Kick-off memo: heavy floor robot

We sell robots through integrators who build welding and handling cells for car bodies. They lack a heavy arm from us. The product is a six-axis industrial robot that carries 210 kg at 2,700 mm, measured from the first axis to the wrist centre. The load's centre lies up to 200 mm ahead of the tool face and 250 mm off its axis. Plan for 1,500 a year and a works cost below EUR 30,000 without controller.

It must serve every direction round its foot and reach straight behind from either side. We need 75°/s on the three main axes, 90°/s in the wrist and 160°/s about the tool's axis, with repeatability of 0.2 mm. The tool tilts 110° each way, and the front 600 mm must enter an opening 450 mm across. Mass stays below 1,400 kg. The load must hold with the power off, and the first three axes need hard stops that bear full drive torque.

Given interfaces:
- Floor plates: eight M24 on a 924 mm circle, 36.5°, 45°, 126.5° and 135° either side of the front.
- Transport shoes: 31 mm guide holes on that circle, 53.5° either side of the front.
- Tool face: ISO 9409-1-160-6-M10.
- Our controller: three amplifiers of 10 A (13.5 A at standstill, 40 A peak) and three of 5.5 A (7.5 A at standstill, 23 A peak), one 36-pole size 24 B motor plug, and M23 data and control plugs.
- Air, cooling water and its return, in 14 mm hose, to the forearm.

The shop has dust, weld spatter and splashes (IP54). Dealers must be able to change any motor on site and reset each axis's zero with our 4 mm probe. Integrators add range-monitoring cams on the first two axes. At shows the robot holds a 420 x 250 mm board.

## Design

**What 210 kg does to each axis**

The load weighs 2,060 N. With the tool face 230 mm ahead of the tilt axis, its centre is √(430² + 250²) = 497 mm from that axis. Axes 4 and 5 must therefore hold 1,025 Nm plus the wrist's own parts, and axis 6 holds 2,060 x 0.25 = 515 Nm.

The amplifiers suggest two motor sizes. The main axes get 27 Nm at standstill, 80 Nm peak, 3,000 rpm. The wrist gets 12 Nm, 37 Nm peak, 4,000 rpm. Two types for six axes also keep the cost and the dealers' stock down.

For 0.2 mm I choose cycloidal reducers over planetary ones, which have more backlash. They bring their own output bearings. With ratios of 208, 208, 209, 188, 190 and 119, and losses taken off, the rated torques are 4,829, 4,829, 4,852, 1,627, 1,641 and 1,028 Nm. The wrist has ample margin.

Axis 3 sees 2,060 N x (1.10 + 0.50) m = 3.3 kNm from the load and about 1.0 kNm from the wrist (110 kg at 0.95 m). That fits. Axis 1 only accelerates. With some 4,000 kg m² at full stretch, its 14.3 kNm peak reaches 75°/s in about 0.4 s.

**Eleven kilonewton-metres at the shoulder**

At full reach the load alone puts 2,060 N x (2.35 + 0.50) m = 5.9 kNm on axis 2. Links, drives and wrist bring this to about 11 kNm, an estimate still to be tested. Without help the motor would need 11,000 / (208 x 0.86) = 61 Nm continuously. That is beyond the motor, its amplifier and the reducer's 7,000 Nm.

So the shoulder gets a counterbalance. A coil spring for this pull and travel stores about 13 kJ and weighs over 50 kg. An oil cylinder with two gas accumulators weighs 35 kg. Its ring face of 1,159 mm² pulls 17.4 kN at 150 bar with the link arm upright, and 26.3 kN at 227 bar with it level. There the lever is 231 mm, which gives 6.1 kNm. About 5 kNm remains for the drive.

The accumulators sit over the piston's path, so the oil leaves by a ring groove beyond the stroke and returns to them through galleries in the wall. Ports straight into the bore would be cut off as the piston passed.

Axes 1 and 2 can now use the same type of motor and reducer.

**A wrist that enters the opening**

Motors at the wrist would be simplest to connect. But three of them weigh 37 kg, and moving them from 0.3 m behind the elbow to 0.9 m ahead adds about 430 Nm to axis 3, most of its margin. They would also fill the opening. They go behind the elbow, where they balance a little of the arm.

The motors are 155 mm square and stand 165 mm apart, while the pinions at the wrist lie 62 mm off centre. The outer two shafts therefore run 8° out of line, on tripod joints. A solid 18 mm bar, 710 mm between the joints, would whirl at about 4,300 rpm, too close to the motor's 4,000. A 22 x 2 tube whirls above 6,500 rpm.

Axis 4 is driven by a spur pair. Axes 5 and 6 pass through its hollow reducer on concentric shafts, then over bevel gears and a toothed belt in each cheek of the fork. The belts lie ahead of the reducers, so their stretch is divided by about 120 at the tool.

The tilting body hangs on the axis 5 reducer in one cheek. In the other is a ball bearing whose outer ring floats 0.5 mm each way, so the two never fight over position.

**More than one turn, then a hard stop**

Reaching straight behind from both sides needs over 360°, which a fixed stop cannot allow. A loose ring with a lug lies round the axis 1 reducer. The column's dog carries the lug against one of two posts, and the column stops at ±186°. The dog, an M16 screw, passes the posts by 2 mm. At peak torque it bears 69 kN, about 440 MPa in shear at the thread with bending on top, so it is ordered in class 12.9.

Axis 2 ends on rubber buffers on a steel pillar, axis 3 on buffers between cast lugs.

**Iron up to the elbow, aluminium beyond**

Base, column and link arm are ductile iron. The weight of base and column loads no drive, the counterbalance helps to carry the link arm, and iron is the cheapest stiff material in these shapes. The arm and wrist housings are A356, because every kilogram there loads axes 2 and 3.

All are sand cast. At 1,500 a year, metal moulds for such large cored pieces would not pay, and welded boxes would need many seams and stress relief. Sand casting asks for draft, cores that can be held and cleaned out, and 3 mm of stock on machined faces. Milling leaves edges that could cut a fitter's hand, so the castings' drawings have every machined edge broken by 0.5 mm; the model draws some of them sharp. The link arm's walls are 12 mm and thicken toward both open ends, where the box section is interrupted.

The spur gears are hobbed and case-hardened, most wrist shafts turned and ground. Lids, drum and connector bracket are laser-cut sheet, which needs no tooling.

**Cables and hoses past three axes**

One conduit carries the motor and resolver cables, a second the hoses and valve cable. Each lies in a loop inside a drum round axis 1. The first then goes through the link arm, the second along its outside, and both cross the elbow in free loops. Air and water end at a plate on the forearm.

At the foot, one box splits the 36-pole motor connection into six cables. The other holds the board that reads the six resolvers.

**Order of building, and service**

The base takes the axis 1 reducer, posts and ring, then the column. The link arm and the arm follow, each with its reducer already fitted. The wrist is built on a bench and screwed to the arm. The long shafts go in from behind, and the wrist motors close their openings. The counterbalance is pinned in without pressure and filled afterwards. Then come the plate on the forearm, the drum, the boxes with the harnesses, and last the lids.

Each motor is held by four screws.

**Check against the brief**

- Reach: met, 350 + 1,250 + 1,101 = 2,701 mm.
- Payload: met for axes 4 to 6, and for axis 3 when it holds or moves slowly (4.3 of 4.85 kNm). On axis 2, slow lifting at full reach needs slightly more than the 4,829 Nm rating. Stretched backward, where the counterbalance helps less, about 5.8 kNm remains. Holding takes 24 of 27 Nm because friction helps, but lifting takes 32 Nm. The mean torque over the integrators' heaviest cycle, fast lifts included, must therefore be worked out before release; if the motor can't give it continuously, the counterbalance must pull harder. Then to be tested for motor heat.
- Strength: to be tested. The column's fatigue stress is estimated to lie close to what ductile iron allows. It must be thickened where the stress peaks until the usual fatigue margin is there, at the cost of some of the 130 kg still free.
- Speed: met by motor speed and ratio; 84°/s or more on the main axes, 100 and 110°/s in the wrist, 184°/s at the tool. How often axes 2 and 3 can lift the full load that fast is to be tested, as their 4.9 kW motors give only 4,900 / 314 = 15.6 Nm continuously at 3,000 rpm.
- All directions: met, ±185°.
- Tilt: met, ±125°.
- Opening: met; the straight wrist fits a 385 mm circle.
- Mass: met, about 1,270 kg.
- Repeatability, IP54: to be tested.
- Holding without power: to be tested. Axis 2 needs 5,800 / 208 = 28 Nm at its motor, the wrist axes below 6 Nm. So the main motors are ordered with brakes of 40 Nm and the wrist motors with 12 Nm, which leaves a margin for wear and heat. But if the counterbalance loses its pressure, axis 2 needs about 11,000 / 208 = 53 Nm, more than its brake holds. It must get a stronger brake, which is not in the model yet; a pressure switch alone would not do, as the pressure can go on falling after the robot has stopped. A main brake may draw 1.5 A and a wrist brake 0.9 A, all six together 3 x 1.5 + 3 x 0.9 = 7.2 A at 24 V; the buyer must still say whether the controller gives that.
- Hard stops: missed on axis 1. At peak torque the lug of its ring sees 321 MPa against a yield of 345, and the 17 mm wide ring beside it may see more. The posts bend with 60 kN x 94 mm on a 36 mm shank, about 1,230 MPa, which is far above the yield of tempered 42CrMo4 and close to it even at 45 HRC. The dog is heavily loaded too, and the stops of axes 2 and 3 are not yet proven. Posts, ring and dog must be strengthened together until each stays below yield, posts and dog by growing along the circle, as the cable clamps under the column pass only 4 mm outside the posts; the other two axes' stops have to be worked out at their peak torque.
- Floor plate, shoes, tool face, plugs, hoses, show board: met, with 25 mm holes for the eight M24 and 30 mm pins for the shoes, all at the given angles on the 924 mm circle; six M10 on 160 mm round a 100 mm bore; 36 poles in size 24 B and two M23 sockets; three 14 mm hoses; and a board of 420 x 250 mm.
- Motor change: met, with the axis propped first and, on axes 2 and 3, the oil drained.
- Zero setting: missed. The probe seats are there, but they have no feeler and the joints have no notch. Each seat must sit where the next part turns past it, with a sprung feeler, and that part needs a notch at a known angle inside its travel.
- Range cams: met. Both axes have tracks. On axis 2 the guard band lies under the rail, as outside it would cover the face for the cams; M5 threads every 10° take these. The column has a seat with two M6 threads for a switch at each track: on its rim for axis 1, and on the front of the shoulder for axis 2, 18° above level, where the rail passes over the whole travel.
- Cost: not costed. Castings, bought parts and labour must be priced at 1,500 a year and held against the EUR 30,000 before release. Two motor types, one reducer type for axes 1 and 2, the counterbalance and the sand castings serve it.

One more weak spot remains. The free conduits bend tighter at the ends of travel than I would like. Their smallest radius there has to be worked out and compared with what the makers of cables and hoses allow; if it is too small, the loops must be lengthened or the clamps moved.

**Open points**

- The changes that hard stops, brakes, column and zero setting still need are not yet in the model that follows.
- Hard stops, brakes and column hold up its release, because they can hurt someone.
- Zero setting must be put right before release too, as it changes castings.
- The mean torque on axis 2 and the cost must also be worked out before release.

design.py (build123d, millimetres) builds the pieces and their assembly, and ends with product, the parts list, where each made piece names the folder of its shop programs. Its other words: bodies: what moves as one, the first standing still; joins: how the copies of a body hold; joints: a tree, each at 0 in the pose drawn; loops: pins that close a linkage; couples: gears, screws, belts and cables; followers: pushed along until they touch; order: each copy with the way it comes from, and how far; show: about six seconds of the product at work; stands: false if it is held, hung or bolted down; mounted: what a wall, door or bench holds; pushed: stays until it is moved on; yearly: how many are made in a year; spec: the ratings, loads, sizes and flows of such a product; drives: what moves each axis; tools: tool points with their payload; harnesses: wires and cables with their ends, holds and runs, cut to length; tolerances: datums, sizes and fits that matter, by piece. Part 1 of 5:

FILE: design.py
"""Six-axis industrial robot, 210 kg at 2,700 mm, with counterbalance, in-line wrist and media supply to axis 3.

Each link is drawn in its own frame: x ahead or along the link, y to the robot's left, z up.
"""
import cmath
import math
from bisect import bisect
from collections import defaultdict, namedtuple
from functools import cache
from itertools import accumulate

from build123d import *


# ---------------------------------------------------------------- axes
SHOULDER_X, SHOULDER_Z = 350, 750
LINK_LENGTH = 1250
WRIST_X, WRIST_Z = 1100, -55
FLANGE_X = 230
POSE = {"A1": 18, "A2": -135, "A3": 127.5, "A4": -24, "A5": 68, "A6": 0}
RANGE = {"A1": (-185, 185), "A2": (-146, 0), "A3": (-119, 155), "A4": (-350, 350), "A5": (-125, 125), "A6": (-350, 350)}
# These are the controller's limits; the stops of axes 1, 2, 3 and 5 stand about a degree beyond.
SPEED = {"A1": 86, "A2": 84, "A3": 84, "A4": 100, "A5": 110, "A6": 184}

# ---------------------------------------------------------------- shop sizes
STOCK = 3  # on cast faces that are machined
PILOT_PLAY = 0.1  # off a spigot's diameter
RUNNING_GAP = 0.1
SLIP, PRESS, RING_GRIP = 0.02, 0.04, 0.02  # off a shaft that slides into its hub; off a bore that is pressed on; off a ball bearing's housing, N7
JOURNAL_GRIP, END_PLAY = 0.01, 0.5  # on a ball bearing's journal, k6; behind what floats
PRESSURE_ANGLE, BACKLASH, HOB_ROOM = math.radians(20), 0.12, 18
PITCH, FINE_PITCH = {3: 0.5, 4: 0.7, 5: 0.8, 6: 1, 8: 1.25, 10: 1.5, 12: 1.75, 16: 2, 20: 2.5, 24: 3}, 1.5
CLEARANCE = {3: 3.4, 4: 4.5, 5: 5.5, 6: 6.6, 8: 9, 10: 11, 12: 13.5, 16: 17.5, 24: 25}

# ---------------------------------------------------------------- main reducers: two-stage cycloidal, z from the carrier's face
Reducer = namedtuple("Reducer", "scale screw flange")  # size against the large one; thread; where the case's flange begins and ends
LARGE = Reducer(1, 16, (78, 108))  # axes 1 and 2
MEDIUM = Reducer(0.75, 12, (20, 40))  # axis 3
CASE_D, CASE_FLANGE_D, CASE_CIRCLE, CASE_LENGTH, CASE_NOSE, CASE_LIP_D = 370, 436, 402, 150, (356, 23.5), 331
CARRIER_D, CARRIER_CIRCLE, CARRIER_PILOT, CARRIER_BORE = 304, 272, 3, 54
REDUCER_SCREWS = 18
RING_PINS, PIN_CIRCLE, RING_PIN_D, ECCENTRICITY = 52, 332, 10, 2.2
INPUT_MODULE, INPUT_TEETH, INPUT_W, INPUT_HUB, INPUT_KEYWAY, CRANK_TEETH, CRANK_GEAR_Z = 2, 18, 18, (50, 58), 38, 72, (142, 158)
CRANK_CIRCLE = INPUT_MODULE * (INPUT_TEETH + CRANK_TEETH)
CRANK_JOURNAL_D, CRANK_THROW_D = 36, 56
POST_CIRCLE, POST_D = 196, 64
DISC_Z, DISC_T = (66, 94), 26
MAIN_BEARING, MAIN_BEARING_Z, MAIN_SEAL_Z = (296, 344, 24), (28, 108), (8, 16)  # the last: where the seal begins, its width
O_RING, FACE_RING_D = (4.4, 3.1, 12), 224  # cord 4 as squeezed: width, depth; distance from the flange. The one in the carrier's face
INPUT_SEALS = {LARGE: (50, 72, 8), MEDIUM: (35, 52, 7)}
MAIN_RATIO = RING_PINS * CRANK_TEETH // INPUT_TEETH

# ---------------------------------------------------------------- wrist reducers: one-stage cycloidal
WRIST_CASE_D, HAND_CASE_D = 206, 186  # axes 4 and 5; axis 6
WRIST_CASES = {"A4": WRIST_CASE_D, "A5": WRIST_CASE_D, "A6": HAND_CASE_D}
WRIST_CASE_LENGTH, WRIST_FLANGE_Z, WRIST_ROLLERS = 64, (11, 26), 11
WRIST_PINS, WRIST_PIN_D, WRIST_PINS_LESS, WRIST_PINS_Z, WRIST_ECCENTRICITY = 120, 3, 16, (16, 37), 0.55
WRIST_DISC_Z, WRIST_DISC_T, WRIST_JOURNAL_D, WRIST_THROW_D, WRIST_POSTS, WRIST_POST_D = (21.3, 31.7), 10, 56, 70, 12, 16
WRIST_FLANGE_MORE, WRIST_CIRCLE_MORE, WRIST_TAIL_LESS, WRIST_CARRIER_LESS, WRIST_BOLTS_LESS = 38, 20, 22, 34, 54  # diameters against the case's
WRIST_SPIGOT, WRIST_CASE_SCREWS, WRIST_PILOT = 14, 20, (100, 3)

# ---------------------------------------------------------------- servomotors: IEC flanges FF215 and FF165
Key = namedtuple("Key", "width height length depth hub")  # DIN 6885 A; the depths of its ways in shaft and hub
KEY = Key(6, 6, 14, 3.5, 2.8)
Motor = namedtuple("Motor", "square length spigot circle screw shaft shaft_length centre key rotor")
MAIN_MOTOR = Motor(192, 250, 180, 215, 12, 32, 42, 12, Key(10, 8, 32, 5, 3.3), 104)
WRIST_MOTOR = Motor(155, 205, 130, 165, 10, 20, 19.5, 6, KEY, 80)
MOTOR_FLANGE_T, MOTOR_SPIGOT_H, MOTOR_COLLAR = 16, 4, 10
MOTOR_BEARING_W, MOTOR_REAR, RESOLVER = 16, 82, (25, 72, 20)  # the second: from the rear bearing to the end
SOCKET_RISE, SOCKET_APART, SOCKET_MOUTH = 24, 28, 72  # over the housing; off the middle; from the rear end
MOTOR_WALL, SEAL_SEAT_DEPTH = 35, 22  # between a main motor and its reducer's carrier

# ---------------------------------------------------------------- base
CARRIER_Z = 315
PEDESTAL_Z = CARRIER_Z - LARGE.flange[1]
FOOT_D, FOOT_POCKET_Z, TROUGH_Z, DRUM_Z = 1000, 38, 20, (113, 238)
TROUGH_HAUNCH = (312, 34)  # the floor thickens toward the pedestal: from this radius, to this height
BASE_PROFILE = [(0, 132), (202, 132, 14), (212, 4), (500, 4), (499, 38, 8), (440, 113), (431, 113), (430.4, 136, 3), (418, 136, 3),
                (415, TROUGH_Z, 14), (TROUGH_HAUNCH[0], TROUGH_Z, 20), (228, TROUGH_HAUNCH[1], 12), (221, PEDESTAL_Z + STOCK), (182, PEDESTAL_Z + STOCK), (180, 146, 8), (0, 146)]
RIM_POCKET, RIM_POCKET_ANGLES = [(430, 0), (486, 0), (484, 34, 10), (432, 98, 8)], (7, 29)  # under the cone
TOOLING_HOLE_D = 8  # the castings are screwed to the machine's table by these; in the base they drain it
ANCHOR_CIRCLE, ANCHOR_APART, WIDE_POCKET, SMALL_POCKET_W = 924, 8.5, 13, 72  # eight M24; degrees from a wide pocket's middle
FOOT_POCKET_R, PIN_SIZE, DRAIN_ANGLE = 437, (30, 42), 100
DRUM_D, DRUM_T, DRUM_SCREW_Z, DRUM_SCREW_ANGLES = 866, 2, (125, 228), (-81, -36, 36, 81)
DRUM_WINDOW = (-16, 38, 139, 216)  # degrees from the rear, heights
RAIL_PROFILE = [(424, 219), (431, 219), (431, 238), (434, 238), (434, 242), (409, 263), (409, 267), (416, 267), (416, 274), (409, 274), (409, 281), (416, 281), (416, 288),
                (409, 288), (409, 295), (416, 295), (416, 302), (409, 302), (409, 318), (404, 318), (404, 260), (424, 243)]
SEAM = 0.2  # degrees off each half of drum and rail
TRAILING_RING = (390, 20, 258, 42)  # outside, thickness, the lug's reach and width
STOP_POST_R, STOP_POST_D, STOP_SHANK, STOP_POST_ANGLE, STOP_DOG_R, TRAILING_SWING = 241, 40, (36, 100), 24.5, 209, 15.1
STOP_TIP = (36, 24)  # of a post: it stops the ring's lug and lets the dog pass
BRACKET_X, BRACKET_T, BRACKET_Y, BRACKET_WING, BRACKET_TOP, BRACKET_FOOT = -440, 6, (-175, 175, 250), 124, 255, 58
BOX_SIZE, BOX_WALL, BOX_CORNER, BOX_Y, BOX_Z, BOX_PORT = (160, 190, 130), 5, 10, 86, 160, (0, 18, 44)
BOX_SCREWS, LID_SCREWS, LID_T, GASKET_T, GROMMET_BORES = (90, 130), (140, 170), 4, 1.5, (30, 16)
BOARD_SIZE, BOARD_CORNER, BOARD_HOLES, BOARD_Y, STANDOFF_D, STANDOFF_H = (116, 128, 1.6), 3, (104, 116), 14, 7.1, 15
MOTOR_SOCKET, INSERT_BACK, DATA_SOCKET_Y, PANEL_HOLE = ((35, 112), (32, 130)), 14, -70, 20.5  # cut-out and screws of size 24 B
BULKHEADS_AT, CONTROL_SOCKET_AT, EARTH_AT = [(192, 200), (226, 184), (192, 164)], (226, 150), (228, 228)
LOOP_R, LOOP_FIXED, LOOP_MOVING, LOOP_TURN = (302, 364), 248, 255, 425  # the two conduits in the drum: radii; degrees of their clamps and of their bend

# ---------------------------------------------------------------- rotating column
PLATE_D, PLATE_Z = 900, (325, 342)
COLUMN_REST = (50, 14, 58)  # two pads at the rim, on which it stands while the shoulder is milled
TOWER_R, TOWER_WALL, TOWER_FOOT_X, TOWER_CREASE, TOWER_BACK = 248, 12, 382, -56, 143  # the last two: degrees round the shoulder
TOWER_ROWS = [(48, 0, 0), (190, 0, 2), (201, 0.1, 6), (230, 0.55, 27), (255, 0.92, 47), (262, 1, 58)]  # y, share of the lean, inset
TOWER_LEAN = (0.13, 0.09)  # of the outer face, toward the rear and toward the plate
MOTOR_OPENING_D, MOTOR_WELL_D = 360, 344
WELL_WINDOW = (75, 455, (160, 140, 60))  # in the well's wall, for the leads of the axis 1 motor: degrees, z; height, width, corner
SHOULDER_HAUNCH = [(0, -8), (228, -8), (228, -14), (160, -26), (0, -26)]  # inside the tower, round the wall of axis 2
FEED_RIB = (118, 84)  # inside the tower, from a riser to the wall of axis 2: degrees, width
TOWER_WINDOW = (30, 500, 210, 130, 57)  # x, z, length, width, slope
SHOULDER_Y = 45  # face of the axis 2 carrier
BALANCER_Y, BALANCER_PIVOT, BALANCER_PIN = -262, (-560, 660), (25, 255)  # on the column; on the link arm
LUG_R, LUG_SPAN, LUG_GAP, EYE_W, EYE_LAND = 55, 110, 54, 52, 6
PIVOT_D, PIVOT_HEAD, PIVOT_CIRCLE, NEEDLE_BEARING = 40, (78, 8), 60, (40, 47, 20)
BARREL_D, BARREL_X, PISTON_D, ROD_D, ROD_LENGTH, ACCUMULATOR_D, ACCUMULATOR_X = 90, (80, 545), 50, 32, 555, 124, 190
OIL_PORTS, OIL_PORT_D = [(42, ACCUMULATOR_X, 20), (-42, ACCUMULATOR_X, 20), (0, 395, 12)], 8  # two accumulators and the gauge: degrees from the top, x, thread
GALLERY_D, GALLERY_R, GLAND_GROOVE = 6, 36, (42, 8)  # oil ways along the barrel's wall; the ring groove that feeds them: inside, width
BARREL_PLUG, BREATHER_X, BREATHER_BORE = (8, 1, 8), 99, 3.5  # of galleries and breather: thread, pitch, length
HORN_OUTLINE, HORN_W = [(40, 328), (-350, 328, 90), (-480, 420, 200), (-606, 636), (-525, 676), (-495, 578, 60), (-362, 436, 120), (-220, 418, 200), (-20, 414, 30), (40, 340)], 88
HORN_POCKET, HORN_WEB = [(-60, 348, 8), (-345, 348, 70), (-466, 434, 180), (-548, 574, 6), (-520, 578, 6), (-371, 417, 140), (-220, 400, 200), (-60, 397, 8)], 24
RIB_T, RIB_Z, WELL_ANGLES = 22, 412, (150, 300)  # of the collar round the motor
HORN_RIBS = [(222, 388, RIB_T), (262, 260, 60)]  # degrees, reach and thickness
COLLAR_SWEEP = [(-50, 400), (56, 400), (56, 446), (46, 446), (20, 416, 100), (-50, 411)]  # y, z: the collar rises into the tower
SKIRT_PROFILE, SKIRT_ANGLES = [(408, 335), (448, 335), (436, 447, 8), (418, 447, 8)], (-142, -68)
PILLAR_Y, PILLAR_T, PILLAR_W, PILLAR_FOOT_L, PILLAR_SCREW_PITCH, PILLAR_ANGLE, SHOULDER_BUFFER_R = -100, 20, 44, 100, 36, 212, 243
CONDUIT_HOLE = (385, 462, 66)  # x, z, diameter in the tower's inner wall
FILLER_Y, OIL_WAY_D = -105, 6  # filler and vent of axis 1, beside its motor
OIL_POCKET_Y, OIL_POCKET_D, OIL_POCKET_DEPTH = -64, 90, 3  # inside the face ring, from the filler to the carrier's bore
PLATE_SLOTS = [(300, 26, 62), (364, 172, 208)]  # radius, from and to in degrees
PLATE_SLOT_W = 66
BAND_T, BAND_Y, BAND_ANGLES, BAND_POST_H = 2, (-24, 42), (-117, 17), 50
CAM_RAIL, CAM_RAIL_ANGLES, BAND_POST_ANGLES = (35, 10), (-130, 20), (-100, -50, 0)

# ---------------------------------------------------------------- link arm
HUB_D, HUB_Y, HEAD_D, ELBOW_Y = 440, SHOULDER_Y - LARGE.flange[1], 270, -184
LINK_ROWS = [(0, -408, -66, 219), (200, -417, -108, 203), (400, -419, -140, 186), (600, -411, -159, 171), (800, -397, -172, 158), (1020, -374, -184, 145), (1250, -340, -190, 132)]  # x, outer y, inner y, half depth
LINK_WALL, LINK_CORNER, LINK_BAND = 12, 26, 14
LINK_SWELL = (16, 8, 0, 0, 0, 2, 12)  # on the wall, row by row: it thickens inward toward both open ends
ROOT_SWEEP = [(-240, -146), (-150, -146, 150), (-45, -192, 80), (-8, -278, 80), (120, -355, 100), (180, -440)]
HEAD_SWEEP = [(1040, -420), (1130, -335, 150), (1300, -275, 300), (1400, -255)]
ROOT_RECESS, HEAD_RECESS, HEAD_MOUTH = (392, -140), (232, -212), (142, 224, 60)  # diameter, floor; the cables' way out
LUG_OUTLINE = [(-46, 170), (-46, 216, 20), (-4, 342, LUG_R), (230, 178), (100, 150)]
ROD_ROOM = [(-300, 110), (36, 110), (36, 200), (60, 204), (320, 215), (320, 400), (-300, 400)]
HUB_LUGS, HUB_LUG, HUB_LUG_Y = (-128, 46), (239, 58, 72, 26), -104  # degrees from the link's length; reach, length at root and tip, width
ELBOW_LUG, ELBOW_BUFFER_R = (160, 64, -126), 203  # degrees, diameter, y of its tip
LINK_BOSSES = [(275, -158), (430, -146), (560, 130), (960, -70)]
INNER_BOSS_H, INNER_WAY_Y = 28, -310  # for the clamps inside

# ---------------------------------------------------------------- arm
ARM_REAR_X, ARM_FRONT_X, ARM_WALL, ARM_MOTOR_Y = -210, 578, 11, 100
ARM_ROWS = [(-213, -312, 202, 88, 6), (-165, -314, 204, 90, 5.5), (-60, -270, 166, 92, 4.5), (70, -222, 114, 96, 3.5), (210, -190, 80, 102, 2.8), (360, -167, 57, 104, 2.2),
            (450, -153, 43, 98, 2), (550, -152, 42, 96, 2)]  # x, bottom, top, half width, fullness
TUBE_D, ARM_FLANGE_T, ARM_CIRCLE, ARM_SCREWS, ARM_PILOT_D = 244, 40, 218, 16, 180
WRIST_MOTOR_APART = 165
ARM_PAD, ARM_PAD_HOLES = (335, 75, 130, 90), (90, 56)  # x, top, length, width
ELBOW_STOPS, ELBOW_STOP_BACK, ELBOW_BUFFER_Y = (-35, 31), 20, -148  # the buffers' faces, degrees from the arm's length; from there to the backs of their lugs
MEDIA_X, MEDIA_T, MEDIA_LUGS = 240, 4, [(130, -8), (130, -70)]
MEDIA_OUTLINE = [(62, 160, 8), (186, 163, 30), (250, 88, 60), (275, -50, 120), (232, -232, 20), (82, -232, 12), (80, -158, 10), (110, -115, 40), (110, 10, 60), (62, 75, 20)]
ELBOW_FITTINGS, ELBOW_ANGLES, GAUGE_AT, VALVE_AT = [(231, -102), (218, -153), (204, -204)], (125, 130, 130), (104, -168), (232, 52)
CLAMP_PLATE_T, ARM_CLAMPS, ARM_CLAMP_ANGLE = 12, [(298, -130), (376, -130)], 58
SLIM_BORE, SLIM_D = 29, 38.7  # the conduit over the elbow
CONDUIT_BORE, CONDUIT_D, CLAMP_H, TALL_CLAMP_H, CLAMP_W = 36, 47.8, 45, 110, 34
HOSE_D, HOSE_TAIL, COUPLING_L, ELBOW_RISE, HOSE_CLAMP_AT = 14, 34, 40, 26, (122, 78, -48)  # the last: on the plate, and the hoses' way there
AIR_PORT, AIR_PORT_APART = (11, 16), 12  # push-in ports under regulator and valve block
CABLE_CLAMP, HOSE_CLAMP, GAUGE_D, REGULATOR_H, UNIT_SCREWS, VALVE_PLUGS = (32, 18), (40, 30), 50, 40, 28, [(44, -12), (-16, 12)]

# ---------------------------------------------------------------- wrist: x from its centre
ROOT_X, CROSS_X = -350, -208
FORK_ROWS = [(-353, -103, 103, 103, 2), (-318, -104, 104, 103, 2), (-280, -120, 120, 101, 2.5), (-240, -134, 134, 99, 3.3), (-190, -136, 136, 96, 3.8), (-100, -137, 137, 92, 4), (0, -136, 136, 94, 4)]
CHEEK_R, CHEEK_Y, TILT_Y, FAR_CHEEK_Y = 103, 138, 102, -58
CHEEK_LAND, CHEEK_CUTTER = (118, 176, 112), (125, 6, -70, 118)  # seat of the axis 5 carrier: inside, outside, gap; its disc cutter: diameter, width, where it runs out
BELT_Y, BELT_W, BELT_PITCH, PULLEY_TEETH, PULLEY_FLANGE_D, BELT_CHANNEL = 118, 20, 8, 28, 76, (24, 80)
BELT_R, BELT_LAND, BELT_BACK, BELT_TOOTH = PULLEY_TEETH * BELT_PITCH / math.tau, 0.69, 2.24, 3.2
HEAD_PROFILE = [(0, -58), (84, -58), (98, -35, 60), (121, 5, 90), (125, 45, 200), (123, 79), (0, 79)]
HEAD_FACE_Y, HAND_X = -55, 212
CAP_H, CAP_FLOOR, COVER_D, COVER_T, COVER_CIRCLE, FAR_CAP_H = 28, 12, 170, 3, 110, 17
CAP_SCREW_CIRCLE = 170
SHAFT_D, SHAFT_COLLAR_D, HUB_LENGTH, BEARING_SPAN, MOUNTING = 20, 24, 20, 52, 52  # the last: from a bevel gear's apex to its back
HUB_D_SMALL, RING_BOSS_D, TUBE_GEAR_HUB, HOLDER_FLANGE = 34, 27, (52, 43), (112, 5)
CIRCLIP = (47, 2, 5.1)  # DIN 471 50 x 2: groove, thickness, width
BORE_CIRCLIP = (155, 4, 12)  # DIN 472 150 x 4
GROOVE_PLAY = 0.15
SHEET_EDGE_BREAK = 0.3
END_WASHER = (26, 4)
SLEEVE_D, SLEEVE_FLANGE, SLEEVE_CIRCLE, END_CAP = 60, (88, 6), 73, (90, 7)
TRUNNION_D, TRUNNION_CIRCLE, CHEEK_BORE = 100, 75, 150
BEVEL_MODULE, SMALL_BEVEL, LARGE_BEVEL = 2.5, (22, 11), (36, 16)  # teeth, face width
SPUR_MODULE, PINION_TEETH, WHEEL_TEETH, SPUR_W = 2, 24, 38, 20
PINION_APART = SPUR_MODULE * (PINION_TEETH + WHEEL_TEETH) // 2
A4_WHEEL_X, A5_WHEEL_X, BEARING_PLATE_X, PLATE_RIM_T = -426, -454, -478, 14  # front faces
A4_STUB_D, CENTRE_D, CENTRE_SUNK, TUBE_SHAFT, TUBE_X, TUBE_BEARING_X = 50, 22, 12, (24, 35, 40), (-485, -270), -312
TULIP, TRIPOD_R, TRACK_D, JOINT_SHAFT_D, TRIPOD_DEEP = (46, 50), 15, 11, 18, 34
JOINT_TUBE, SHAFT_WAY_D = (22, 30, 20), 32  # the long shafts' tube: outside, from a spider, lap over the stub; the room cored round it in the arm
TOOL_FLANGE = (200, 160, 100, 10)  # ISO 9409-1-160-6-M10: outside, circle, centring bore H7, pin hole H7
SIGN, SIGN_ADAPTER, SIGN_ADAPTER_T, SIGN_SCREWS = (420, 250, 12), (260, 200, 20), 8, (230, 170)
BEARINGS = {"6004": (20, 42, 12, 27), "6804": (20, 32, 7, 23.8), "6007": (35, 62, 14, 44), "6807": (35, 47, 7, 39), "6020": (TRUNNION_D, CHEEK_BORE, 24, 116)}  # the last: over the inner ring
BUFFER, STUD, OIL_PLUG_L, CORE_PLUG, SEALING_RING, WASHER = (40, 20), 12, 10, (8.04, 4, 0.75), (12.2, 18, 1.5), (5.3, 10, 1)
EARTH_NUT, LOCK_NUT, WOOD_SCREW = (8, 13, 6.8), (20, 24, 3), (4, 16)
SCREW_HEADS = {"ISO4762": {4: (7, 4, 3), 5: (8.5, 5, 4), 6: (10, 6, 5), 8: (13, 8, 6), 10: (16, 10, 8), 12: (18, 12, 10), 16: (24, 16, 14)},
               "ISO7380": {4: (7.6, 2.2, 2.5), 5: (9.5, 2.75, 3), 6: (10.5, 3.3, 4)},
               "ISO10642": {4: (8.96, 0, 2.5), 5: (11.2, 0, 3), 6: (13.44, 0, 4), 10: (22.4, 0, 6), 12: (26.88, 0, 8)}}  # diameter, height, socket

# ================================================================ modelling helpers
X, Y, Z = Vector(1, 0, 0), Vector(0, 1, 0), Vector(0, 0, 1)
HERE, OVER = Location(), Rot(180, 0, 0)
CUT, ASIDE = Mode.SUBTRACT, Mode.PRIVATE


def polar(r, angle):
    return r * math.cos(math.radians(angle)), r * math.sin(math.radians(angle))


def up(z):
    return Pos(0, 0, z)


def spin(angle):
    return Rot(0, 0, angle)


def facing(at, way, x=None):
    """A place at that point whose z looks that way."""
    way = Vector(way).normalized()
    x = Vector(x) if x else Y if abs(way.X) > 0.9 else X
    return Plane(at, x_dir=x - way * x.dot(way), z_dir=way).location


def side(y):
    """The side view at y: its x and y are the link's x and z, and it looks to the robot's right."""
    return facing((0, y, 0), -Y)


def radial(r, angle, z=0):
    return facing((*polar(r, angle), z), (*polar(1, angle), 0), Z)


def circle_of(count, d, on=HERE, start=0):
    return [on * Pos(*polar(d / 2, start + 360 * k / count)) for k in range(count)]


def corners_of(w, h, on=HERE):
    return [on * Pos(i * w / 2, j * h / 2) for i, j in ((1, 1), (-1, 1), (-1, -1), (1, -1))]


def outline(points):
    """A sketch through corners (x, y) or (x, y, radius)."""
    corners, turns = [Vector(p[0], p[1]) for p in points], []
    for k, here in enumerate(corners):
        if len(points[k]) < 3:
            turns.append([here])
            continue
        a, b = (corners[k - 1] - here).normalized(), (corners[(k + 1) % len(corners)] - here).normalized()
        radius, half = points[k][2], math.radians(a.get_angle(b)) / 2
        turns.append([here + a * (radius / math.tan(half)), here + (a + b).normalized() * (radius / math.sin(half) - radius), here + b * (radius / math.tan(half))])
    edges = []
    for turn, following in zip(turns, turns[1:] + turns[:1]):
        edges += [Edge.make_three_point_arc(*turn)] if len(turn) > 1 else []
        edges.append(Edge.make_line(turn[-1], following[0]))
    return Face(Wire(edges))


def oblong(w, h, r=0):
    return outline([(i * w / 2, j * h / 2, r)[:3 if r else 2] for i, j in ((1, 1), (-1, 1), (-1, -1), (1, -1))])


def disc(d):
    return Face(Wire.make_circle(d / 2))


def hexagon(flats):
    return outline([polar(flats / math.sqrt(3), 60 * k) for k in range(6)])


def slot(length, width):
    with BuildSketch(mode=ASIDE) as sketch:
        SlotOverall(length, width)
    return sketch.face()


def pad(sketch, z0, z1, on=HERE, mode=Mode.ADD, taper=0):
    """Extrudes a sketch, or a list of corners, from z0 to z1 of that place."""
    face = outline(sketch) if isinstance(sketch, list) else sketch
    face = face if face.normal_at().Z * (z1 - z0) > 0 else -face
    return extrude(on * up(z0) * face, abs(z1 - z0), taper=taper, mode=mode)


def turned(profile, on=HERE, mode=Mode.ADD, angles=(0, 360)):
    """Revolves corners (r, z) or (r, z, radius) about the z of that place."""
    return revolve(on * spin(angles[0]) * Rot(90, 0, 0) * outline(profile), Axis(on), angles[1] - angles[0], mode=mode)


def bush(bore, d, z0, z1, on=HERE, mode=Mode.ADD):
    return turned([(bore / 2, z0), (d / 2, z0), (d / 2, z1), (bore / 2, z1)], on, mode)


def boss(d, depth, on):
    """A round cast boss with draft under that place."""
    return turned([(0, -depth), (d / 2 + depth / 12, -depth), (d / 2, 0, 2), (0, 0)], on)


def section(x, y0, y1, half, fullness):
    """A cast outline across x, parted at z = 0. Fullness 2 is an ellipse, 6 nearly square."""
    y, wide, edges = (y0 + y1) / 2, (y1 - y0) / 2, []
    lean = math.tan(math.radians(1.5)) * half
    turns = [k * math.pi / 400 for k in range(401)]
    rise = [abs(math.sin(t)) ** (2 / fullness) if 0 < k < 400 else 0 for k, t in enumerate(turns)]
    for high in (half, -half):
        fine = [Vector(x, y + (wide - lean * r) * math.copysign(abs(math.cos(t)) ** (2 / fullness), math.cos(t)), high * r) for t, r in zip(turns, rise)]
        run = [0, *accumulate((b - a).length for a, b in zip(fine, fine[1:]))]
        spots = [(bisect(run, s := run[-1] * k / 16) - 1, s) for k in range(1, 16)]
        points = [fine[0], *(fine[i] + (fine[i + 1] - fine[i]) * ((s - run[i]) / (run[i + 1] - run[i])) for i, s in spots), fine[-1]]
        ways = [Vector(0, -lean, way * high).normalized() * (run[-1] / 16) for way in (1, -1)]
        edges.append(Edge.make_spline(points, ways, parameters=list(range(17)), scale=False))
    return Wire(edges)


def flowing(rows, wall=0, on=HERE, count=22):
    """A smooth body through rows (x, y0, y1, half height, fullness), lofted at even steps; with wall, the room inside it."""
    rates = [[(v - u) / (b[0] - a[0]) for u, v in zip(a, b)] for a, b in zip(rows, rows[1:])]
    slopes = [rates[0], *([2 * p * q / (p + q) if p * q > 0 else 0 for p, q in zip(a, b)] for a, b in zip(rates, rates[1:])), rates[-1]]
    wires = []
    for i in range(count):
        x = rows[0][0] + (rows[-1][0] - rows[0][0]) * i / (count - 1)
        k = min(bisect([row[0] for row in rows], x), len(rows) - 1) - 1
        h = rows[k + 1][0] - rows[k][0]
        t = (x - rows[k][0]) / h
        _, y0, y1, half, fullness = [(1 + 2 * t) * (1 - t) ** 2 * a + t * (1 - t) ** 2 * h * p + t * t * (3 - 2 * t) * b + t * t * (t - 1) * h * q
                                     for a, b, p, q in zip(rows[k], rows[k + 1], slopes[k], slopes[k + 1])]
        wires.append(on * section(x, y0 + wall, y1 - wall, half - wall, fullness))
    return Solid.make_loft(wires)


# Machined features. The z of a feature's place looks out of the metal.
Seat = namedtuple("Seat", "at d height inner mouth", defaults=(0, 0))  # a milled round with its floor at the place; mouth: height of a fit's lead-in
Drilling = namedtuple("Drilling", "at d depth tap thread flat sink ream fine", defaults=(0, 0, False, 0, False, False))
LEAD_IN = 0.6


def tapped(places, size, thread):
    return [Drilling(at, round(size - PITCH[size] + 0.01, 1), thread + 3 * PITCH[size], size, thread) for at in places]


def plugged(places, depth):
    return [Drilling(at, 16 - FINE_PITCH, depth, 16, 15, fine=True) for at in places]


def drilled(places, d, depth, **more):
    return [Drilling(at, d, depth, **more) for at in places]


def cleared(places, size, depth, **more):
    return drilled(places, CLEARANCE[size], depth + 1, **more)


def countersunk(places, size, depth):
    return cleared(places, size, depth, sink=SCREW_HEADS["ISO10642"][size][0])


def spot_faced(places, d, height):
    return [Drilling(at * up(height), d, height, flat=True) for at in places]


def machine(seats=(), holes=()):
    """Cuts seats and holes from the piece in hand."""
    for seat in seats:
        r = seat.d / 2
        lead = [(r, seat.mouth - LEAD_IN), (r + LEAD_IN + 0.2, seat.mouth + 0.2), (r, seat.mouth + 0.2)] if seat.mouth else []
        turned([(seat.inner / 2, 0), (r, 0), *lead, (r, seat.height), (seat.inner / 2, seat.height)], seat.at, CUT)
    for flat in (True, False):
        drills = []
        for hole in (h for h in holes if h.flat == flat):
            r, mouth = hole.d / 2, max(hole.d, hole.tap) / 2
            sink = [(hole.sink / 2, 0), (mouth, mouth - hole.sink / 2)] if hole.sink else [(mouth, 0)]
            thread = [(mouth, -hole.thread), (r, -hole.thread)] if hole.tap else []
            drills.append(turned([(0, 0), *sink, *thread, (r, -hole.depth), (0, -hole.depth - (0 if flat else 0.6 * r))], hole.at, ASIDE).solid())
        if drills:
            add(drills, mode=CUT)


def stepped(start, outside, inside=(), edge=0.5):
    """The profile of a turned piece from z = start on. Its steps are (diameter, up to z); standing edges are chamfered."""
    def wall(steps, way):
        points = []
        for k, (d, z1) in enumerate(steps):
            z0, r = steps[k - 1][1] if k else start, d / 2
            first, last = [edge and d and not (0 <= n < len(steps) and way * steps[n][0] > way * d) for n in (k - 1, k + 1)]
            points += [(r - way * edge, z0), (r, z0 + edge)] if first else [(r, z0)]
            points += [(r, z1 - edge), (r - way * edge, z1)] if last else [(r, z1)]
        return points

    bore = wall(inside or [(0, outside[-1][1])], -1)
    return [bore[0], *wall(outside, 1), *bore[:0:-1]]


def involute(module, teeth):
    """The outline of a spur gear with a tooth on x."""
    pitch = module * teeth / 2
    base, root, tip, step = pitch * math.cos(PRESSURE_ANGLE), pitch - 1.25 * module, pitch + module, 360 / teeth
    unwound = lambda r: math.sqrt((r / base) ** 2 - 1) - math.acos(base / r) if r > base else 0
    point = lambda r, hand: polar(r, hand * math.degrees((math.pi * module / 2 - BACKLASH) / (2 * pitch) + unwound(pitch) - unwound(r)))
    radii = [root + (tip + 0.01 - root) * k / 8 for k in range(9)]
    tooth = [Edge.make_spline([point(r, -1) for r in radii]), Edge.make_three_point_arc(point(radii[-1], -1), (radii[-1], 0), point(radii[-1], 1)),
             Edge.make_spline([point(r, 1) for r in radii[::-1]]), Edge.make_line(point(root, 1), (spin(step) * Pos(*point(root, -1))).position)]
    return Face(Wire([spin(step * k) * edge for k in range(teeth) for edge in tooth]))


def keyed_bore(d, key, z0, z1):
    """A bore with its keyway toward x, DIN 6885."""
    pad(disc(d), z0, z1, mode=CUT)
    pad(oblong(d / 2 + key.hub, key.width), z0, z1, Pos((d / 2 + key.hub) / 2, 0), CUT)


# ================================================================ frames of the links, and the faces at which pieces meet
COLUMN = spin(-90)
BASE = COLUMN * spin(-POSE["A1"])
LINK = COLUMN * Pos(SHOULDER_X, 0, SHOULDER_Z) * Rot(0, POSE["A2"], 0)
ARM = LINK * Pos(LINK_LENGTH, 0, 0) * Rot(0, POSE["A3"], 0)
WRIST = ARM * Pos(WRIST_X, 0, WRIST_Z)
FORK = WRIST * Rot(POSE["A4"], 0, 0)
HEAD = FORK * Rot(0, POSE["A5"], 0)
HAND = HEAD * Rot(POSE["A6"], 0, 0)


def ahead(x, y=0, z=0):
    return facing((x, y, z), X)


def astern(x, y=0, z=0):
    return facing((x, y, z), -X)


def case_ring(size, on):
    return circle_of(REDUCER_SCREWS, CASE_CIRCLE * size.scale, on, 10)


def carrier_ring(size, on):
    return circle_of(REDUCER_SCREWS, CARRIER_CIRCLE * size.scale, on)


def motor_ring(motor, on):
    return circle_of(4, motor.circle, on, 45)


def wrist_case_ring(d, on):
    return circle_of(WRIST_CASE_SCREWS, d + WRIST_CIRCLE_MORE, on, 9)


def wrist_carrier_ring(d, count, on):
    return circle_of(count, d - WRIST_BOLTS_LESS, on, 180 / count)


def cheek_ring(on):
    """The screws of the axis 5 carrier leave a gap for the belt."""
    places = wrist_carrier_ring(WRIST_CASE_D, 20, on)
    return places[:8] + places[12:]


def sleeve_ring(on):
    return circle_of(4, SLEEVE_CIRCLE, on, 45)


def motor_seats(motor, on):
    return [Seat(on * up(-MOTOR_SPIGOT_H - 1), motor.spigot, 12, mouth=MOTOR_SPIGOT_H + 1)]


def link_skin(x):
    """y of the link arm's outer face."""
    a, b = next(pair for pair in zip(LINK_ROWS, LINK_ROWS[1:]) if pair[1][0] >= x)
    return round(a[1] + (b[1] - a[1]) * (x - a[0]) / (b[0] - a[0]))


# on the base
ANCHORS = [Pos(*polar(ANCHOR_CIRCLE / 2, hand * (middle + k * ANCHOR_APART)), FOOT_POCKET_Z) for hand in (1, -1) for middle in (45, 135) for k in (-1, 0)]
LOCATING_PINS = [Pos(*polar(ANCHOR_CIRCLE / 2, hand * (45 + ANCHOR_APART)), FOOT_POCKET_Z) for hand in (1, -1)]
STOP_POSTS = [Pos(*polar(STOP_POST_R, 180 + hand * STOP_POST_ANGLE), PEDESTAL_Z) for hand in (1, -1)]
BRACKET_FEET = [Pos(BRACKET_X - 36, y, FOOT_POCKET_Z + 2) for y in (-42, 0, 42)]
BRACKET_FACE = facing((BRACKET_X - BRACKET_T, 0, 0), -X, -Y)  # its x is the base's -y, its y is up
BOXES = [BRACKET_FACE * Pos(hand * BOX_Y, BOX_Z) for hand in (1, -1)]  # motor box, resolver box
BULKHEADS = [BRACKET_FACE * Pos(*at) for at in BULKHEADS_AT]
BASE_DRAIN = radial(229.4, DRAIN_ANGLE, 156)
CONTROL_SOCKET = BRACKET_FACE * Pos(*CONTROL_SOCKET_AT)
EARTH_STUD = BRACKET_FACE * Pos(*EARTH_AT)
TROUGH_CLAMPS = [spin(LOOP_FIXED + 8 * k) * Pos(r + 6 * k, 0, TROUGH_Z + 10) * spin(90) for k, r in enumerate(LOOP_R)]


def drum_ring(r, z, halves=(0, 180)):
    return [radial(r, half + angle, z) for half in halves for angle in DRUM_SCREW_ANGLES]


# on the column
A1_FACE = up(CARRIER_Z) * OVER
A2_FACE = side(SHOULDER_Y) * Pos(SHOULDER_X, SHOULDER_Z)
A1_MOTOR_FACE, A2_MOTOR_FACE = [face * up(-MOTOR_WALL) * OVER for face in (A1_FACE, A2_FACE)]
SPRUE_LAND = Seat(Pos(SHOULDER_X, 82, SHOULDER_Z + TOWER_R - 2.5), 76, 8)  # the flat where the sprue stood
HORN_FACE = side(BALANCER_Y - LUG_SPAN / 2) * Pos(*BALANCER_PIVOT)
PILLAR_HEAD = side(PILLAR_Y) * Pos(SHOULDER_X, SHOULDER_Z) * spin(PILLAR_ANGLE) * Pos(SHOULDER_BUFFER_R, 0)
PILLAR_FOOT = Pos(295, PILLAR_Y, PLATE_Z[1] + 4)
PILLAR_SCREWS = [PILLAR_FOOT * Pos(k * PILLAR_SCREW_PITCH, 0) for k in (-1, 0, 1)]
PILLAR_SCREW_HEADS = [place * up(PLATE_Z[0] - place.position.Z) * OVER for place in PILLAR_SCREWS]  # flush, as the cable loops run under them
SHOULDER_BUFFERS = [PILLAR_HEAD * facing((0, hand * PILLAR_W / 2, 0), Y * hand) for hand in (1, -1)]
COLUMN_FILLER = A1_MOTOR_FACE * Pos(0, FILLER_Y)
STOP_DOG = Pos(STOP_DOG_R, 0, CARRIER_Z - CARRIER_PILOT) * OVER
UNDER_CLAMPS = [spin(angle) * Pos(r, 0, 318) * spin(90) * OVER for r, angle in ((LOOP_R[0], LOOP_MOVING), (LOOP_R[1], LOOP_MOVING - 8), (LOOP_R[0], 160), (LOOP_R[0], 92))]
PLATE_CLAMPS = [spin(angle) * Pos(r, 0, z) * spin(turn) for r, angle, z, turn in ((425, -6, 374, 86), (420, 70, 358, 90), (385, 146, 358, 100))]
HUB_CLAMP = Pos(390, -165, 352) * spin(90)
COLUMN_GAUGES = [Pos(*polar(410, -50), 348), Pos(SHOULDER_X, 80, SHOULDER_Z) * Rot(0, -22, 0) * up(TOWER_R + 2)]
SWITCH_SEATS = [facing((0, PLATE_D / 2 + 2, 334), Y), Pos(SHOULDER_X, 80, SHOULDER_Z) * Rot(0, 72, 0) * up(TOWER_R + 4)]  # for the integrator's range switches: on a rest pad; where the rail of axis 2 always passes

# on the link arm
HUB_FACE = side(HUB_Y) * OVER
ELBOW_FACE = facing((LINK_LENGTH, ELBOW_Y, 0), Y)
HEAD_FLOOR = side(HEAD_RECESS[1]) * Pos(LINK_LENGTH, 0)
LUG_FACE = side(BALANCER_Y - LUG_SPAN / 2) * Pos(*BALANCER_PIN)
ELBOW_LUG_TIP = side(ELBOW_LUG[2]) * Pos(LINK_LENGTH, 0) * Pos(*polar(ELBOW_BUFFER_R, ELBOW_LUG[0])) * OVER
OUTER_CLAMPS = [side(link_skin(x) - 4) * Pos(x, 70) for x in (325, 680)]
INNER_CLAMPS = [side(link_skin(x) + 24) * Pos(x, z) * OVER for x, z in ((260, -30), (900, -20))]
LINK_PADS = [side(link_skin(x) - 16) * Pos(x, z) for x, z in LINK_BOSSES]
LINK_EARTH = HEAD_FLOOR * Pos(-20, 60, STOCK)
LINK_PLUGS = [side(ROOT_RECESS[1] - 2) * Pos(x, 0) for x in (-140, 140)]

# on the arm
A3_FACE = facing((0, ELBOW_Y, 0), Y)
BARREL_FACE = side(ELBOW_Y + MEDIUM.flange[1])
A3_MOTOR_FACE = facing((0, ARM_MOTOR_Y, 0), Y)
A3_SEAL_FLOOR = side(-46)
REAR_FACES = [astern(ARM_REAR_X, 0, WRIST_Z + k * WRIST_MOTOR_APART) for k in (1, -1, 0)]  # axes 4, 5, 6
ARM_FACE = ahead(ARM_FRONT_X, 0, WRIST_Z)
SHAFT_WAYS = [(Vector(ARM_REAR_X + MOTOR_COLLAR + TRIPOD_DEEP, 0, WRIST_Z + hand * WRIST_MOTOR_APART),
               Vector(WRIST_X + BEARING_PLATE_X - BEARING_SPAN - TRIPOD_DEEP, 0, WRIST_Z + hand * PINION_APART)) for hand in (1, -1)]  # from spider to spider, axes 4 and 5
PAD_FACE = Pos(ARM_PAD[0], 0, ARM_PAD[1])
ELBOW_BUFFERS = [side(ELBOW_BUFFER_Y) * spin(angle) * facing((ELBOW_BUFFER_R, -hand * BUFFER[1], 0), Y * hand) for angle, hand in zip(ELBOW_STOPS, (-1, 1))]
ARM_GAUGE = side(-124) * Pos(-152, -215)
CROWN_CLAMP, FLANK_CLAMP = Pos(140, 22, 102) * spin(170), facing((-185, 94, 50), Y, Z)
CORE_PLUGS = [facing((x, hand * y, z), Y * hand) for x, y, z in ((-95, 83, -205), (-165, 80, 140), (300, 98, WRIST_Z), (440, 93, WRIST_Z)) for hand in (1, -1)]  # shut the tooling holes
ARM_PLUG = side(-66) * radial(169, 90)  # opens behind the reducer; up to fill, down to drain

# on the wrist
A4_FACE = astern(ROOT_X)
A5_FACE = side(TILT_Y)
A6_FACE = astern(HAND_X)
CASE_FRONT = ahead(ROOT_X - WRIST_FLANGE_Z[1])
CASE_SCREW_FACE = A4_FACE * up(WRIST_FLANGE_Z[0]) * OVER
CASE_REAR = astern(ARM_FRONT_X - WRIST_X + PLATE_RIM_T)
CASE_GAUGE, CASE_PLUG = [CASE_FRONT * radial(TUBE_D / 2 + 3, angle, z) for angle, z in ((90, -40), (-90, -70))]
CROSS_AXES = [facing((CROSS_X, 0, 0), Y * hand) for hand in (1, -1)]  # from the bevel gears' apex toward the belts of axes 5 and 6
SLEEVE_SEAT = up(MOUNTING + BEARING_SPAN - SLEEVE_FLANGE[1])
NEAR_CHEEK, FAR_CHEEK = facing((0, CHEEK_Y, 0), Y), side(-CHEEK_Y)
TILT_BEARING = side(FAR_CHEEK_Y - 6)
CHEEK_BORE_DEPTH = CHEEK_Y + TILT_BEARING.position.Y + END_PLAY
CHEEK_GROOVE = TILT_BEARING * up(BEARINGS["6020"][2] + END_PLAY)
HEAD_FACE = side(HEAD_FACE_Y)
HEAD_GAUGES = [ahead(x) * radial(r, angle) for x, r, angle in ((138, 110, 12), (160, 113, -18))]


# ================================================================ castings: cast_...() is the raw casting, make_...() the machined piece
@cache
def cast_base_frame():
    with BuildPart() as base:
        turned(BASE_PROFILE)
        for angle in (45, 135, 225, 315):
            turned([(428, 5), (429, -STOCK), (497, -STOCK), (498, 5)], angles=(angle - WIDE_POCKET, angle + WIDE_POCKET))
            for start in (RIM_POCKET_ANGLES[0] - 45, 45 - RIM_POCKET_ANGLES[1]):
                turned(RIM_POCKET, spin(angle + start), CUT, (0, RIM_POCKET_ANGLES[1] - RIM_POCKET_ANGLES[0]))
        pad(oblong(14, 30, 3), 10, BASE_DRAIN.position.Z + 18, spin(DRAIN_ANGLE) * Pos(225, 0), taper=1.1)
        for place in TROUGH_CLAMPS:
            boss(34, 12, place)
        floor, rim = FOOT_POCKET_Z + 2, FOOT_D / 2 + 30
        wide = [polar(rim, -WIDE_POCKET), (rim + 20, 0), polar(rim, WIDE_POCKET), (*polar(FOOT_POCKET_R + 1, WIDE_POCKET), 22),
                (*polar(FOOT_POCKET_R + 2, WIDE_POCKET / 3), 300), (*polar(FOOT_POCKET_R + 2, -WIDE_POCKET / 3), 300), (*polar(FOOT_POCKET_R + 1, -WIDE_POCKET), 22)]
        for angle in (45, 135, 225, 315):
            pad(wide, floor, 140, spin(angle), CUT, taper=-1.2)
        for angle in (-90, 0, 90):
            pad(oblong(120, SMALL_POCKET_W, 30), floor, 140, spin(angle) * Pos(FOOT_POCKET_R + 68, 0), CUT, taper=-1.2)
        pad(oblong(120, 370, 10), floor, 140, Pos(BRACKET_X - 57, 0), CUT, taper=-1.2)  # room for the connector bracket
        for post in STOP_POSTS:
            turned([(0, 10 - PEDESTAL_Z), (33, 10 - PEDESTAL_Z), (29, STOCK - 1), (0, STOCK - 1)], post)
    return base.part


BASE_SEATS = [
    Seat(OVER, FOOT_D + 10, STOCK + 0.5),
    Seat(up(PEDESTAL_Z), 2 * STOP_POST_R + 66, 10),
    Seat(up(CARRIER_Z - CASE_LENGTH - 2), CASE_D, 50, mouth=PEDESTAL_Z - CARRIER_Z + CASE_LENGTH + 2),
    *[Seat(place, 46, 4) for place in ANCHORS + LOCATING_PINS],
    *[Seat(place * up(-STOP_SHANK[1] - 2), STOP_SHANK[0], STOP_SHANK[1] + 4, mouth=STOP_SHANK[1] + 2) for place in STOP_POSTS],
]

BASE_HOLES = [
    *cleared(ANCHORS, 24, FOOT_POCKET_Z), *tapped(LOCATING_PINS, 12, 22),
    *tapped(case_ring(LARGE, up(PEDESTAL_Z)), 16, 34), *tapped(BRACKET_FEET, 10, 20),
    *tapped(drum_ring(DRUM_D / 2 - DRUM_T, DRUM_SCREW_Z[0]), 6, 17),
    *plugged([BASE_DRAIN], 52), *tapped(TROUGH_CLAMPS, 12, 31),
]
BASE_TOOLING = drilled(circle_of(4, 640, up(TROUGH_Z), 45), TOOLING_HOLE_D, TROUGH_Z - 3)


@cache
def make_base_frame():
    with BuildPart() as base:
        add(cast_base_frame())
        machine(BASE_SEATS, BASE_TOOLING + BASE_HOLES)
    return base.part


def tower_section(y, lean, inset):
    r, foot = TOWER_R - inset, 260 - SHOULDER_Z
    crease, back = Vector(polar(r, TOWER_CREASE)), Vector(polar(r, TOWER_BACK))
    leg = Vector(TOWER_FOOT_X - SHOULDER_X - inset, PLATE_Z[1] - SHOULDER_Z) - crease
    slope = Vector(polar(1, TOWER_BACK + 90))
    toe, heel = crease + leg * ((foot - crease.Y) / leg.Y), back + slope * ((foot - back.Y) / slope.Y)
    edges = [Edge.make_line(toe, crease), Edge.make_three_point_arc(crease, polar(r, 45), back), Edge.make_line(back, heel), Edge.make_line(heel, toe)]
    return facing((SHOULDER_X, y, SHOULDER_Z), (-lean * TOWER_LEAN[0], -1, -lean * TOWER_LEAN[1])) * Face(Wire(edges))


@cache
def tower(wall=0):
    """The shoulder housing on its leg; with wall, the room inside it."""
    with BuildPart(mode=ASIDE) as shell:
        sections = [tower_section(y + (wall if k == 0 else -wall * (0.4 + 0.6 * lean)), lean, inset + wall) for k, (y, lean, inset) in enumerate(TOWER_ROWS)]
        loft(sections[:2])
        loft(sections[1:])
        split(bisect_by=Plane.XY.offset(PLATE_Z[1] - TOWER_WALL + wall))
    return shell.part


def plate_slot(r, start, end):
    with BuildSketch(mode=ASIDE) as sketch:
        SlotArc(Edge.make_three_point_arc(polar(r, start), polar(r, (start + end) / 2), polar(r, end)), PLATE_SLOT_W)
    return sketch.face()


@cache
def cast_column():
    low, high = PLATE_Z
    with BuildPart() as column:
        add(tower())
        # the wall of the motor's well stands on the hub and closes the tower to a box
        well_wall = pad(disc(MOTOR_WELL_D + 2 * TOWER_WALL), 300, 1100, mode=ASIDE) - pad(oblong(*WELL_WINDOW[2]), 0, MOTOR_WELL_D, radial(0, *WELL_WINDOW[:2]), ASIDE)
        add(tower(TOWER_WALL) - [well_wall, turned(SHOULDER_HAUNCH, A2_FACE, ASIDE)], mode=CUT)
        pad(disc(MOTOR_OPENING_D), 110, 300, A2_MOTOR_FACE, CUT)
        pad(slot(*TOWER_WINDOW[2:4]), -420, -230, side(0) * Pos(*TOWER_WINDOW[:2]) * spin(TOWER_WINDOW[4]), CUT)
        pad(disc(MOTOR_WELL_D), 300, 1100, mode=CUT)
        pad(disc(CONDUIT_HOLE[2]), -70, -30, side(0) * Pos(*CONDUIT_HOLE[:2]), CUT)
        under, top = CARRIER_Z - CARRIER_PILOT - STOCK, CARRIER_Z + MOTOR_WALL + STOCK
        turned([(0, under), (226, under), (240, low, 10), (PLATE_D / 2, low), (PLATE_D / 2 - 1, high, 8), (168, high, 6), (160, top), (0, top)])
        turned([(0, CARRIER_PILOT + STOCK), (168, CARRIER_PILOT + STOCK), (176, -9), (160, -MOTOR_WALL - STOCK), (0, -MOTOR_WALL - STOCK)], A2_FACE)
        pad(oblong(FEED_RIB[1], FEED_RIB[1]), -8, -MOTOR_WALL - STOCK - 6, A2_FACE * spin(FEED_RIB[0]) * Pos(TOWER_R - 50, 0))
        for place in PLATE_SLOTS:
            pad(plate_slot(*place), 300, high + 1, mode=CUT)
        for face in (A1_FACE, A2_FACE):
            pad(disc(52), -50, 20, face, CUT)
        # horn for the counterbalance, tied by two ribs to a collar round the motor, and the rim that stiffens it
        horn = pad(HORN_OUTLINE, -HORN_W / 2, HORN_W / 2, side(BALANCER_Y), ASIDE)
        add(horn.fillet(5, horn.edges().filter_by(Axis.Y, reverse=True)))
        for hand in (1, -1):
            pad(HORN_POCKET, hand * HORN_WEB / 2, hand * HORN_W, side(BALANCER_Y), CUT)
        turned([(0, -LUG_SPAN), (LUG_R, -LUG_SPAN, 8), (LUG_R, STOCK, 8), (0, STOCK)], HORN_FACE)
        pad([(-70, -50), (25, -50, 20), (90, -62), (90, 70), (-70, 70)], -(LUG_SPAN + LUG_GAP) / 2, -(LUG_SPAN - LUG_GAP) / 2, HORN_FACE, CUT)
        well = MOTOR_WELL_D / 2 + 1
        turned([(well, high - 4), (well + RIB_T, high - 4), (well + RIB_T - 2, RIB_Z + 2, 5), (well + 2, RIB_Z + 2, 5)], angles=WELL_ANGLES)
        crest = turned([(well + 2, RIB_Z - 6), (well + RIB_T - 2, RIB_Z - 6), (well + RIB_T - 4, RIB_Z + 60), (well + 4, RIB_Z + 60)], mode=ASIDE, angles=WELL_ANGLES)
        add(crest & pad(COLLAR_SWEEP, -MOTOR_WELL_D, 0, ahead(0), ASIDE))
        for angle, reach, t in HORN_RIBS:
            pad([(high - 4, -t / 2), (RIB_Z, 2 - t / 2, 5), (RIB_Z, t / 2 - 2, 5), (high - 4, t / 2)], well + RIB_T / 2, reach, radial(0, angle))
        skirt = turned(SKIRT_PROFILE, mode=ASIDE, angles=SKIRT_ANGLES)
        add(split(skirt, Plane(spin(SKIRT_ANGLES[1]) * facing((0, 0, high - 4), (0, 1, 0.7))), Keep.BOTTOM, mode=ASIDE))
        for hand in (1, -1):
            pad(oblong(*COLUMN_REST[:2], 4), low, low + COLUMN_REST[2], Pos(0, hand * (PLATE_D - COLUMN_REST[1] + 4) / 2))
        boss(PILLAR_FOOT_L + 10, 12, PILLAR_FOOT * up(STOCK))
        for place in [*PLATE_CLAMPS, HUB_CLAMP, COLUMN_GAUGES[0]]:
            boss(34, place.position.Z - high + 4, place)
        for place in [*UNDER_CLAMPS, COLUMN_GAUGES[1]]:
            boss(34, 10, place)
        boss(50, 10, SWITCH_SEATS[1])
    return column.part


def carrier_seats(face, motor_face, d):
    return [Seat(face * up(CARRIER_PILOT), d, 5), Seat(face, CARRIER_D, 6, mouth=CARRIER_PILOT),
            Seat(motor_face, 304, 5), *motor_seats(MAIN_MOTOR, motor_face), Seat(motor_face * up(-SEAL_SEAT_DEPTH), INPUT_SEALS[LARGE][1], 20, mouth=17), Seat(motor_face * up(-MOTOR_WALL - 1), 58, 16)]


def pivot_seats(face, depth):
    return [Seat(face, 104, 8), Seat(face * up(-depth), PIVOT_D, depth + 2, mouth=depth)]


COLUMN_SEATS = [*carrier_seats(A1_FACE, A1_MOTOR_FACE, 466), *carrier_seats(A2_FACE, A2_MOTOR_FACE, 346), Seat(PILLAR_FOOT, PILLAR_FOOT_L + 16, 5),
                Seat(Pos(0, OIL_POCKET_Y, CARRIER_Z + OIL_POCKET_DEPTH) * OVER, OIL_POCKET_D, OIL_POCKET_DEPTH + 1), *pivot_seats(HORN_FACE, LUG_SPAN + 1)]
COLUMN_HOLES = [
    *cleared(carrier_ring(LARGE, A1_FACE) + carrier_ring(LARGE, A2_FACE), 16, MOTOR_WALL + STOCK),
    *tapped(motor_ring(MAIN_MOTOR, A1_MOTOR_FACE) + motor_ring(MAIN_MOTOR, A2_MOTOR_FACE), 12, 23),
    *tapped([*PLATE_CLAMPS, HUB_CLAMP], 12, 15), *tapped(UNDER_CLAMPS + COLUMN_GAUGES, 12, 28), *tapped([STOP_DOG], 16, 34),
    *countersunk(PILLAR_SCREW_HEADS, 12, PILLAR_FOOT.position.Z - PLATE_Z[0]), *tapped(circle_of(2, PIVOT_CIRCLE, HORN_FACE), 8, 16),
    *drilled([COLUMN_FILLER], OIL_WAY_D, MOTOR_WALL - 1), *plugged([COLUMN_FILLER], 20),
    *tapped([place for seat in SWITCH_SEATS for place in circle_of(2, 30, seat)], 6, 10),
]
COLUMN_TOOLING = [*drilled([Pos(*polar(r, angle), PLATE_Z[1]) for r, angle in ((370, -40), (345, -75), (420, 100), (420, 130), (420, 162), (270, 185))], TOOLING_HOLE_D, 18),
                  *drilled([side(BALANCER_Y - HORN_WEB / 2) * Pos(*at) for at in ((-400, 414), (-445, 458), (-490, 510), (-518, 550))], TOOLING_HOLE_D, HORN_WEB + 1),
                  *drilled([place for x, y, z in ((215, 316, 380), (290, 306, 380)) for place in (side(TOWER_ROWS[0][0]) * Pos(x, z), side(y) * Pos(x, z) * OVER)], TOOLING_HOLE_D, 34)]


@cache
def make_column():
    with BuildPart() as column:
        add(cast_column())
        machine([*COLUMN_SEATS, SPRUE_LAND], COLUMN_TOOLING + COLUMN_HOLES)
    return column.part


@cache
def link_beam(wall=0):
    """The link arm's box girder, with a raised band on its inner face; with wall, the room inside it."""
    sections = []
    for (x, outer, inner, half), swell in zip(LINK_ROWS, LINK_SWELL):
        x += wall * 5 * ((x == 0) - (x == LINK_LENGTH))
        t = wall * (1 + swell / LINK_WALL)
        outer, inner, band, half, r = outer + t, inner - t, 0.5 * half - wall / 2, half - t, LINK_CORNER - wall
        upper = [(inner - 3, band, 14), (inner - 3 - LINK_BAND, band + LINK_BAND, 14), (inner - 10 - LINK_BAND, half, r), (outer + 6, half, r)]
        sections.append(ahead(x) * outline([(inner, 0), *upper, (outer, 0), *[(y, -z, r) for y, z, r in upper[::-1]]]).outer_wire())
    return Solid.make_loft(sections)
